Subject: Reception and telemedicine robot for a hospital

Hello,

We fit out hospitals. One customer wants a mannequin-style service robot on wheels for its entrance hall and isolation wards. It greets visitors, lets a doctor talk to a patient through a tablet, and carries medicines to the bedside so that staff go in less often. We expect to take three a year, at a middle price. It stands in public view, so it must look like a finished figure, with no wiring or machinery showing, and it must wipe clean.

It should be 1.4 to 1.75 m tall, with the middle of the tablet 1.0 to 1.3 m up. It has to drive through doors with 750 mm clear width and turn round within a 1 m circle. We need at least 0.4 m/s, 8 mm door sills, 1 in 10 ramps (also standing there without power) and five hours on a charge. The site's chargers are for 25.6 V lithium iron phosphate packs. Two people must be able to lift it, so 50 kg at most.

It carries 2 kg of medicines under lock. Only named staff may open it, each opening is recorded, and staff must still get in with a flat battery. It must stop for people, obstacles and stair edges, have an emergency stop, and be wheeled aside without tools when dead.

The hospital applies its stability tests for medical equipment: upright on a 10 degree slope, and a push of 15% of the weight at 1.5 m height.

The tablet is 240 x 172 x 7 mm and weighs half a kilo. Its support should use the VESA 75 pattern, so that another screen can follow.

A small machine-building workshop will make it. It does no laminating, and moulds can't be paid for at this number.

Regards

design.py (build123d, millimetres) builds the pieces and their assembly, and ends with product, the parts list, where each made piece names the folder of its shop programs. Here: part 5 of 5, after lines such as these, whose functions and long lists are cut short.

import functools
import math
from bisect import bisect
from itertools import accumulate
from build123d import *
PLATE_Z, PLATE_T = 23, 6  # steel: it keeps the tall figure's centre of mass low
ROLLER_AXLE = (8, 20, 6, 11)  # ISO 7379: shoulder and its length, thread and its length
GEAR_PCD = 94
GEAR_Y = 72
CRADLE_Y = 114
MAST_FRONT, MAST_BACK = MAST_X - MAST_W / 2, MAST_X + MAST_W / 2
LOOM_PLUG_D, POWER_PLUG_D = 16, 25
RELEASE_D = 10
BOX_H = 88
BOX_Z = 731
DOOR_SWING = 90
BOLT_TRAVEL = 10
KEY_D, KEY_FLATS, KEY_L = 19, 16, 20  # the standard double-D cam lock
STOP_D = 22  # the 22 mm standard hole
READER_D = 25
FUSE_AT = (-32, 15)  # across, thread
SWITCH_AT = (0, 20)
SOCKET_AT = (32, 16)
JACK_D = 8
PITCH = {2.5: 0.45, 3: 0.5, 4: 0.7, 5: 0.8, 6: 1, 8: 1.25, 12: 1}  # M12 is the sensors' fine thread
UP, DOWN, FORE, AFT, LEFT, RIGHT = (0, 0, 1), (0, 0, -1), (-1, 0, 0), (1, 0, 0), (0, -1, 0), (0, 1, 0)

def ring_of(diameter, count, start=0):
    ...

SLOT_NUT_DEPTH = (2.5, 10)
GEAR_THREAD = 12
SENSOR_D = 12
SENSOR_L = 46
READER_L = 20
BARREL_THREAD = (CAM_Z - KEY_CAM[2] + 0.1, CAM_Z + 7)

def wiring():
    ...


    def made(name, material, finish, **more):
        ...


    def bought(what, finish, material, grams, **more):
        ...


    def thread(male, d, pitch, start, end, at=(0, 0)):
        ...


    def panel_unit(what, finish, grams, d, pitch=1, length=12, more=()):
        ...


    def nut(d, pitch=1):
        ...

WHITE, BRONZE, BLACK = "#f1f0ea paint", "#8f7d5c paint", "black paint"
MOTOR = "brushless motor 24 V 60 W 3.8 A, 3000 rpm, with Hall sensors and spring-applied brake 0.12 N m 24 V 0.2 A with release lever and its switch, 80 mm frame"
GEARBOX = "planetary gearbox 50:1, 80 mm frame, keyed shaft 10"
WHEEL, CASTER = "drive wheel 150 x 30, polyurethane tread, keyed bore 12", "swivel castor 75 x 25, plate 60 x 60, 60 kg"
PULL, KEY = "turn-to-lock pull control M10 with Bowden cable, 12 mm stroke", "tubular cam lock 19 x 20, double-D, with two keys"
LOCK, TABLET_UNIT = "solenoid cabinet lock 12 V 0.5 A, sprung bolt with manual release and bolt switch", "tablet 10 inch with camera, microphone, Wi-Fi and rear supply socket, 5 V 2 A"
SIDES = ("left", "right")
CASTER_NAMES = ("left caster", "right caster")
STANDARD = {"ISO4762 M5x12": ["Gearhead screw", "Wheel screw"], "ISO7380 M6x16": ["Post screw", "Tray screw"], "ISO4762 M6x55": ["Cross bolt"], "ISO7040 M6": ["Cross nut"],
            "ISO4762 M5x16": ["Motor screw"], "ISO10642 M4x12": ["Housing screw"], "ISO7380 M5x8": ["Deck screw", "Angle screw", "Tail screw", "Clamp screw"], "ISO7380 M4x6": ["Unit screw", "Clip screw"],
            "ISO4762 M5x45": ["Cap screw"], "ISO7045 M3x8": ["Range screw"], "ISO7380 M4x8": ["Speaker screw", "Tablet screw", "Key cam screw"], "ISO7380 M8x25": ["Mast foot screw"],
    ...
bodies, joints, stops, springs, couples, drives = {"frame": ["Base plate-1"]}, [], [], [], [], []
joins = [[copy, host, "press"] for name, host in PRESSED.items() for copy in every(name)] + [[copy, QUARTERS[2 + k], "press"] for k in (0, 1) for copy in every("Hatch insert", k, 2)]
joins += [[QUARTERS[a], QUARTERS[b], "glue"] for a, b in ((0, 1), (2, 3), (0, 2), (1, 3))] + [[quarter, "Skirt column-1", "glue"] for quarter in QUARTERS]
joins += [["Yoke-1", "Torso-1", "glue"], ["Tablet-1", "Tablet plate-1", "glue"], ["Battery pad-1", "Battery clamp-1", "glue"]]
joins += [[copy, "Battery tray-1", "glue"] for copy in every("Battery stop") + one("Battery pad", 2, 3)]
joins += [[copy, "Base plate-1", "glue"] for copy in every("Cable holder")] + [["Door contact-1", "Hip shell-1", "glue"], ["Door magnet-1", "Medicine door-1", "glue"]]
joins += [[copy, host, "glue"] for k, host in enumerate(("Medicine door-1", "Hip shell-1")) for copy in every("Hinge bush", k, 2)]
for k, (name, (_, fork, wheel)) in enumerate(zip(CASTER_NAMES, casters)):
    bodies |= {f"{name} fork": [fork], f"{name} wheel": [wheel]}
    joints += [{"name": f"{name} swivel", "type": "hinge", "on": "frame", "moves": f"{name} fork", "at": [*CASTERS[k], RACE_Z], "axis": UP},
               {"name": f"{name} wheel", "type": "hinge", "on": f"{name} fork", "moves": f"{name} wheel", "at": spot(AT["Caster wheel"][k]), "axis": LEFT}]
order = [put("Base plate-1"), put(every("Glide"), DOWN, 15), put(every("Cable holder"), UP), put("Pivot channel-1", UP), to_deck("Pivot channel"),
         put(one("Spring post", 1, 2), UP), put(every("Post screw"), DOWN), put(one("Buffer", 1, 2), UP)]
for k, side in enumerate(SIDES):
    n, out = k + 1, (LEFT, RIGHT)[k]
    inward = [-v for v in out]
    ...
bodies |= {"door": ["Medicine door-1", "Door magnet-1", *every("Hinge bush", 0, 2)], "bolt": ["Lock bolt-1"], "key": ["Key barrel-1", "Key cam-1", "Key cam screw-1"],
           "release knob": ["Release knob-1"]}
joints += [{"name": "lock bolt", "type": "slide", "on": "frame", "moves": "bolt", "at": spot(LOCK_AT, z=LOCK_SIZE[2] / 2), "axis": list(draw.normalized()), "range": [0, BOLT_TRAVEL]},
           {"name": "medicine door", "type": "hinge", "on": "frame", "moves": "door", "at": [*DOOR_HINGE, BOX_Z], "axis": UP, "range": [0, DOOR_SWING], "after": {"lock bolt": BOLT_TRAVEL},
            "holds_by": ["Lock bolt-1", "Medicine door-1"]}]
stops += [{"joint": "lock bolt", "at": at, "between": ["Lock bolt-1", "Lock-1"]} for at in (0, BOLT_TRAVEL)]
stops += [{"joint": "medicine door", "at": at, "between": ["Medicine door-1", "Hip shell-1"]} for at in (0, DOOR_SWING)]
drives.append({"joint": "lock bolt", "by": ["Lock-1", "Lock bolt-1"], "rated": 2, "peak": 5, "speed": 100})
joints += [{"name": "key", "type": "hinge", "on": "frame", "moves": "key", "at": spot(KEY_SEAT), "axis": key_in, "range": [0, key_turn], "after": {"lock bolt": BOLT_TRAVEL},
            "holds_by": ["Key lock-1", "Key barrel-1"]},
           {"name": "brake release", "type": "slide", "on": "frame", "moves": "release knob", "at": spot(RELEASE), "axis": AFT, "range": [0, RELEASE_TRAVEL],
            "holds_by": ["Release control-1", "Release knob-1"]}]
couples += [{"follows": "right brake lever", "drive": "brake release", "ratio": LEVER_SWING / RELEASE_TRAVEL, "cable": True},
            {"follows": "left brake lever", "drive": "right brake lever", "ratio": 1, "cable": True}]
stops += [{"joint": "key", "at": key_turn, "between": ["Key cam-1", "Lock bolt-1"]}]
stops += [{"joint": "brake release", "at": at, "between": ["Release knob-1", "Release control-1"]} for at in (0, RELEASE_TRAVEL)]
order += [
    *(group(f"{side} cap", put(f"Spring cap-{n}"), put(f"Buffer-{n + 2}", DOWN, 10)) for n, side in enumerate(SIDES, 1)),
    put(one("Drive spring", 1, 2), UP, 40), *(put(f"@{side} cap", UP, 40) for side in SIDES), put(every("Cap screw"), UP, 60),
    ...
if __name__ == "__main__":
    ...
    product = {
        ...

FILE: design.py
        "pieces": {
            **{name: piece for names, finish in ((["Skirt front left", "Skirt front right", "Skirt rear left", "Skirt rear right", "Skirt column", "Rear hatch", "Torso", "Left arm", "Right arm",
                                                   "Left hand", "Right hand", "Head", "Medicine box"], WHITE),
                                                 (["Hip shell", "Medicine door", "Yoke", "Collar"], BRONZE), (["Tablet mount"], BLACK))
               for shell in names for name, piece in made(shell, "PA12", finish).items()},
            **{name: piece for part in ("Caster bridge", "Pivot channel", "Drive cradle", "Mast angle", "Battery tray", "Battery clamp", "Skirt bracket", "Chest bracket",
                                        "Mast splice", "Plug bracket", "Tail bracket", "Base plate", "Roller block")
               for name, piece in made(part, "mild steel S235", "zinc steel").items()},
            **{name: piece for part in ("Electronics tray", "Waist plate", "Tray pad") for name, piece in made(part, "aluminium 5052-H32", "aluminium").items()},
            **{name: piece for part in ("Bearing housing", "Outer spacer", "Spring cap", "Neck spigot") for name, piece in made(part, "aluminium 6061-T6", "aluminium").items()},
            **{name: piece for part in ("Axle", "Coupling", "Pivot pin") for name, piece in made(part, "steel C45", "blackened steel").items()},
            **{name: piece for part in ("Inner spacer", "Spring post", "Wrist pin", "Wrist socket", "Hinge pin") for name, piece in made(part, "free-cutting steel 11SMnPb30", "blackened steel").items()},
            **made("Tablet plate", "mild steel S235", BLACK), **made("Lower mast", "aluminium 6063-T6", "aluminium"), **made("Upper mast", "aluminium 6063-T6", "aluminium"),
            **made("Pivot bush", "phosphor bronze", "bronze"),
            **made("Waist trim", "ABS", "white plastic"), **made("Buffer", "rubber NR", "black rubber"),
            **made("Drive spring", "spring steel", "steel"), **made("Control board", "FR4", "green"),
            **{name: {"bought": standard} for standard, names in STANDARD.items() for name in names},
            "Motor": bought(MOTOR, BLACK, "steel", 800), "Brake": bought(MOTOR, "blackened steel", "steel", 100), "Motor rotor": bought(MOTOR, "steel", "steel", 290),
            "Brake lever": bought(MOTOR, "zinc steel", "steel", 8),
            "Release control": panel_unit(PULL, "nickel", 12, RELEASE_D), "Release knob": bought(PULL, "yellow plastic", "steel", 15), "Release nut": nut(RELEASE_D),
            "Roller": bought("anti-tip wheel 75 x 16, plain bore 8, 40 kg", "grey plastic", "PA6", 60),
            "Roller axle": bought("shoulder screw ISO 7379 8 x 20, M6", "blackened steel", "steel", 15, threads=[thread(True, ROLLER_AXLE[2], PITCH[6], 0, -ROLLER_AXLE[3])]),
            "Gearhead": bought(GEARBOX, "aluminium", "aluminium", 600, threads=[thread(False, 5, PITCH[5], face, face + way * GEAR_THREAD, at)
                                                                                for face, way in ((GEAR_Y, 1), (CRADLE_Y, -1)) for at in ring_of(GEAR_PCD, 4, 45)]),
            "Gearhead shaft": bought(GEARBOX, "steel", "steel", 250), "Sun pinion": bought(GEARBOX, "steel", "steel", 5),
            "Wheel hub": bought(WHEEL, "aluminium", "aluminium", 380), "Tyre": bought(WHEEL, "#b4452a rubber", "polyurethane rubber", 160),
            "Caster plate": bought(CASTER, "zinc steel", "steel", 150), "Caster fork": bought(CASTER, "zinc steel", "steel", 150), "Caster wheel": bought(CASTER, "grey rubber", "polyurethane", 110),
            "Gearhead key": bought("parallel key DIN 6885 A 3x3x12", "steel", "steel", 1), "Axle key": bought("parallel key DIN 6885 A 3x3x12", "steel", "steel", 1),
            "Wheel key": bought("parallel key DIN 6885 A 4x4x16", "steel", "steel", 2), "Wheel washer": bought("large washer 5.3 x 20 x 2", "zinc steel", "steel", 5),
            "Cross washer": bought("thick washer DIN 7349 6.4 x 17 x 3", "zinc steel", "steel", 5),
            "Circlip": bought("circlip DIN 472 32 x 1.2", "blackened steel", "spring steel", 3, flexible=True),
            "Slot nut": bought("slot nut, slot 8, M6, with spring ball", "zinc steel", "steel", 11, threads=[thread(False, 6, PITCH[6], *(-depth for depth in SLOT_NUT_DEPTH))]),
            "Loom clip": bought("cable P-clip 13", "black plastic", "PA6", 3), "Lead clip": bought("cable P-clip 5", "black plastic", "PA6", 1),
            "Grommet": bought("cable grommet for a 12 mm hole", "black rubber", "rubber", 1),
            "Cable holder": bought("self-adhesive cable holder 14 x 14", "white plastic", "PA6", 1), "Battery pad": bought("self-adhesive foam pad 50 x 20 x 6", "black rubber", "foam", 2),
            "Glide": bought("nylon glide 20 x 6 with M5 stud", "white plastic", "PA6", 3, threads=[thread(True, 5, PITCH[5], 0, PLATE_T)]),
            "Hinge bush": bought("flanged polyamide plain bearing 4 x 5.5 x 6", "#4a4a4a plastic", "PA6", 0.2),
            "Battery": bought("LiFePO4 battery pack 25.6 V 12 Ah, 20 A, with BMS protection, thermistor and fused charge port", "#23324a plastic", "ABS", 3100),
            "Motor driver": bought("brushless motor driver 24 V 8 A, PWM, direction and brake inputs, pulse and current outputs", BLACK, "aluminium", 220),
            "Contactor": bought("DC contactor 24 V coil 0.1 A, contacts 30 A", "grey plastic", "PA6", 120),
            "Fuse block": bought("blade fuse block, two banks with ground bus, fuses 7.5, 7.5, 3 and 2 A", "#303030 plastic", "PA6", 130),
            "Converter": bought("DC converter 24 V to 5 V 5 A", "aluminium", "aluminium", 70),
            "Computer": bought("single-board computer with Wi-Fi, 85 x 56, 5 V 2 A", "#1f7a3a plastic", "FR4", 50),
            "Speaker": bought("active USB loudspeaker 5 V 3 W, 66 mm frame", BLACK, "steel", 160),
            "Drop sensor": bought("diffuse optical sensor M12x1, 5 V", "nickel", "brass", 25, threads=[thread(True, SENSOR_D, 1, 0, SENSOR_L - 6)]), "Sensor nut": nut(SENSOR_D),
            "Range sensor": bought("time-of-flight range sensor 5 V 80 mA, 2 m, 8 x 8 zones over 60 degrees, serial bus in and out", "black plastic", "ABS", 5),
            "Stop button": panel_unit("emergency stop button 22 mm, latching, normally closed, 24 V 5 A", "red plastic", 45, STOP_D), "Stop nut": nut(STOP_D),
            "Main switch": panel_unit("main switch, latching push button, 32 V 20 A", "black plastic", 25, SWITCH_AT[1]), "Switch nut": nut(SWITCH_AT[1]),
            "Fuse holder": panel_unit("panel fuse holder with 20 A fuse", "black plastic", 15, FUSE_AT[1]), "Fuse nut": nut(FUSE_AT[1]),
            "Charge socket": panel_unit("keyed push-pull charge socket M16, 3 pins, 29.2 V 5 A", "nickel", 12, SOCKET_AT[1]),
            "Loom socket": panel_unit("keyed round socket M16, 16 pins, 3 A", "nickel", 12, LOOM_PLUG_D, more=[thread(True, LOOM_PLUG_D, 1, 2, 9)]), "Socket nut": nut(LOOM_PLUG_D),
            "Loom plug": bought("keyed round plug M16, 16 pins, 3 A", "nickel", "zinc", 18, threads=[thread(False, LOOM_PLUG_D, 1, 3, 9)]),
            "Power socket": panel_unit("keyed round socket M25, 5 shrouded contacts, 25 A", "nickel", 35, POWER_PLUG_D, more=[thread(True, POWER_PLUG_D, 1, 2, 9)]), "Power nut": nut(POWER_PLUG_D),
            "Power plug": bought("keyed round plug M25, 5 pins, 25 A", "nickel", "zinc", 45, threads=[thread(False, POWER_PLUG_D, 1, 3, 9)]),
            "Tablet plug": bought("angled DC plug 5.5 x 2.1, 5 A", "black plastic", "PVC", 5), "Jack nut": nut(JACK_D),
            "Sensor jack": panel_unit("keyed push-pull socket M8, 3 pins, 2 A", "nickel", 4, JACK_D, length=8), "Sensor plug": bought("angled keyed push-pull plug, 3 pins, 2 A", "grey plastic", "PVC", 5),
            "Fingerprint reader": panel_unit("capacitive fingerprint reader M25, 5 V, serial", "black plastic", 30, READER_D, length=READER_L), "Reader nut": nut(READER_D),
            "Lock": bought(LOCK, "zinc steel", "steel", 60), "Lock bolt": bought(LOCK, "nickel", "steel", 18),
            "Key lock": panel_unit(KEY, "nickel", 22, KEY_D, length=KEY_L), "Key nut": nut(KEY_D),
            "Key barrel": bought(KEY, "nickel", "brass", 20, threads=[thread(False, 4, PITCH[4], *BARREL_THREAD)]), "Key cam": bought("straight cam 30 for a cam lock, 6 mm square", "zinc steel", "steel", 6),
            "Door contact": bought("recessed reed door contact 8 x 20, closed by its magnet, 30 V 0.1 A", "white plastic", "ABS", 2),
            "Tablet": bought(TABLET_UNIT, "#3f6f95 paint", "aluminium", 380), "Tablet glass": bought(TABLET_UNIT, "#08090b plastic", "glass", 100),
        },
        "bodies": bodies,
        "joins": joins,
        "joints": joints,
        "stops": stops,
        "couples": couples,
        "springs": springs,
        "drives": drives,
        "tools": [{"on": "Medicine box-1", "at": [MAST_BACK + BOX_H / 2, 0, BOX_Z], "payload_kg": 2}],
        "carries": [{"on": ["Medicine box-1"], "newtons": 20}],
        "rolls": {"along": FORE, "wheels": [[f"{side} wheel", f"Tyre-{k + 1}"] for k, side in enumerate(SIDES)] + [[f"{name} wheel", f"Caster wheel-{k + 1}"] for k, name in enumerate(CASTER_NAMES)]},
        # Battery 25.6 V, 20 A: through the power plug to the hatch's 20 A fuse and main switch, and back to the fuse block; its minus goes to the block's ground bus.
        # The charge socket's lead passes the same plug to the pack's charge port. With the hatch unplugged, nothing else is live.
        # Drive rail 25.6 V, 12 A peak: block, contactor, two 7.5 A fuses, the two drivers (8 A each); one cable takes phases and Hall signals to each motor (3.8 A, 5.7 A peak).
        # Control rail 25.6 V, 2 A fuse: the control board. The stop button and the switches of both brake levers lie in series with the coils of the contactor (0.1 A, by Q2)
        # and of the brakes (0.2 A each, by Q3): the button, the release knob, a reset or any loss of power cuts the drives. Each output has a 20 V clamp, so its coils drop out fast.
        # The brakes open only once the drivers are awake and holding, and close at each halt while the drivers stay on. The button leaves the tablet on.
        # 12 V, 1 A, made on the board: the lock (0.5 A, by Q1) and the microcontroller. 5 V, 1 A, made on the board: five drop sensors, seven range sensors and the fingerprint reader (0.7 A).
        # 5 V, 5 A, from the converter behind a 3 A fuse: computer (2 A) with the loudspeaker, and the tablet (2 A).
        # The leads of stop button, lock, reader, chest sensor and tablet pass the figure's plug behind the hatch; the first three then pass the hip's plug, and the other two end in the jacks.
        # The lock's lead has the board's only five-pin plug; those of reader, computer and charge pilot are JST PH, and the rest JST XH.
        # The door contact and the lock's bolt switch lie in series on the lock's lead. Unless both are closed, the robot doesn't drive; each opening, by finger or key, is recorded.
        # Signals: computer to board, serial; board to each driver, speed, direction, brake, pulses and current; the range sensors share one serial bus; the charge socket's pilot pin blocks the drives.
        # The controller takes a current that stands for 70 N for more than 0.3 s as a collision, and stops. It reverses at 0.2 m/s at most.
        "cables": wiring(),
        "order": order,
        "show": [{"move": {"roll": 600}, "seconds": 2},
                 {"move": {"lock bolt": BOLT_TRAVEL}, "seconds": 0.4}, {"move": {"medicine door": DOOR_SWING}, "seconds": 1},
                 {"move": {"medicine door": 0}, "seconds": 1}, {"move": {"lock bolt": 0}, "seconds": 0.4},
                 {"move": {"roll": 550, **{f"{name} swivel": 180 for name in CASTER_NAMES}}, "seconds": 0.5}, {"move": {"roll": 250}, "seconds": 1.5}],
        "spec": {"grams": 38000, "size": [None, None, 1550], "volts": 25.6, "run_hours": 5, "mates": [["Tablet mount-1", "VESA 75"]]},
    }
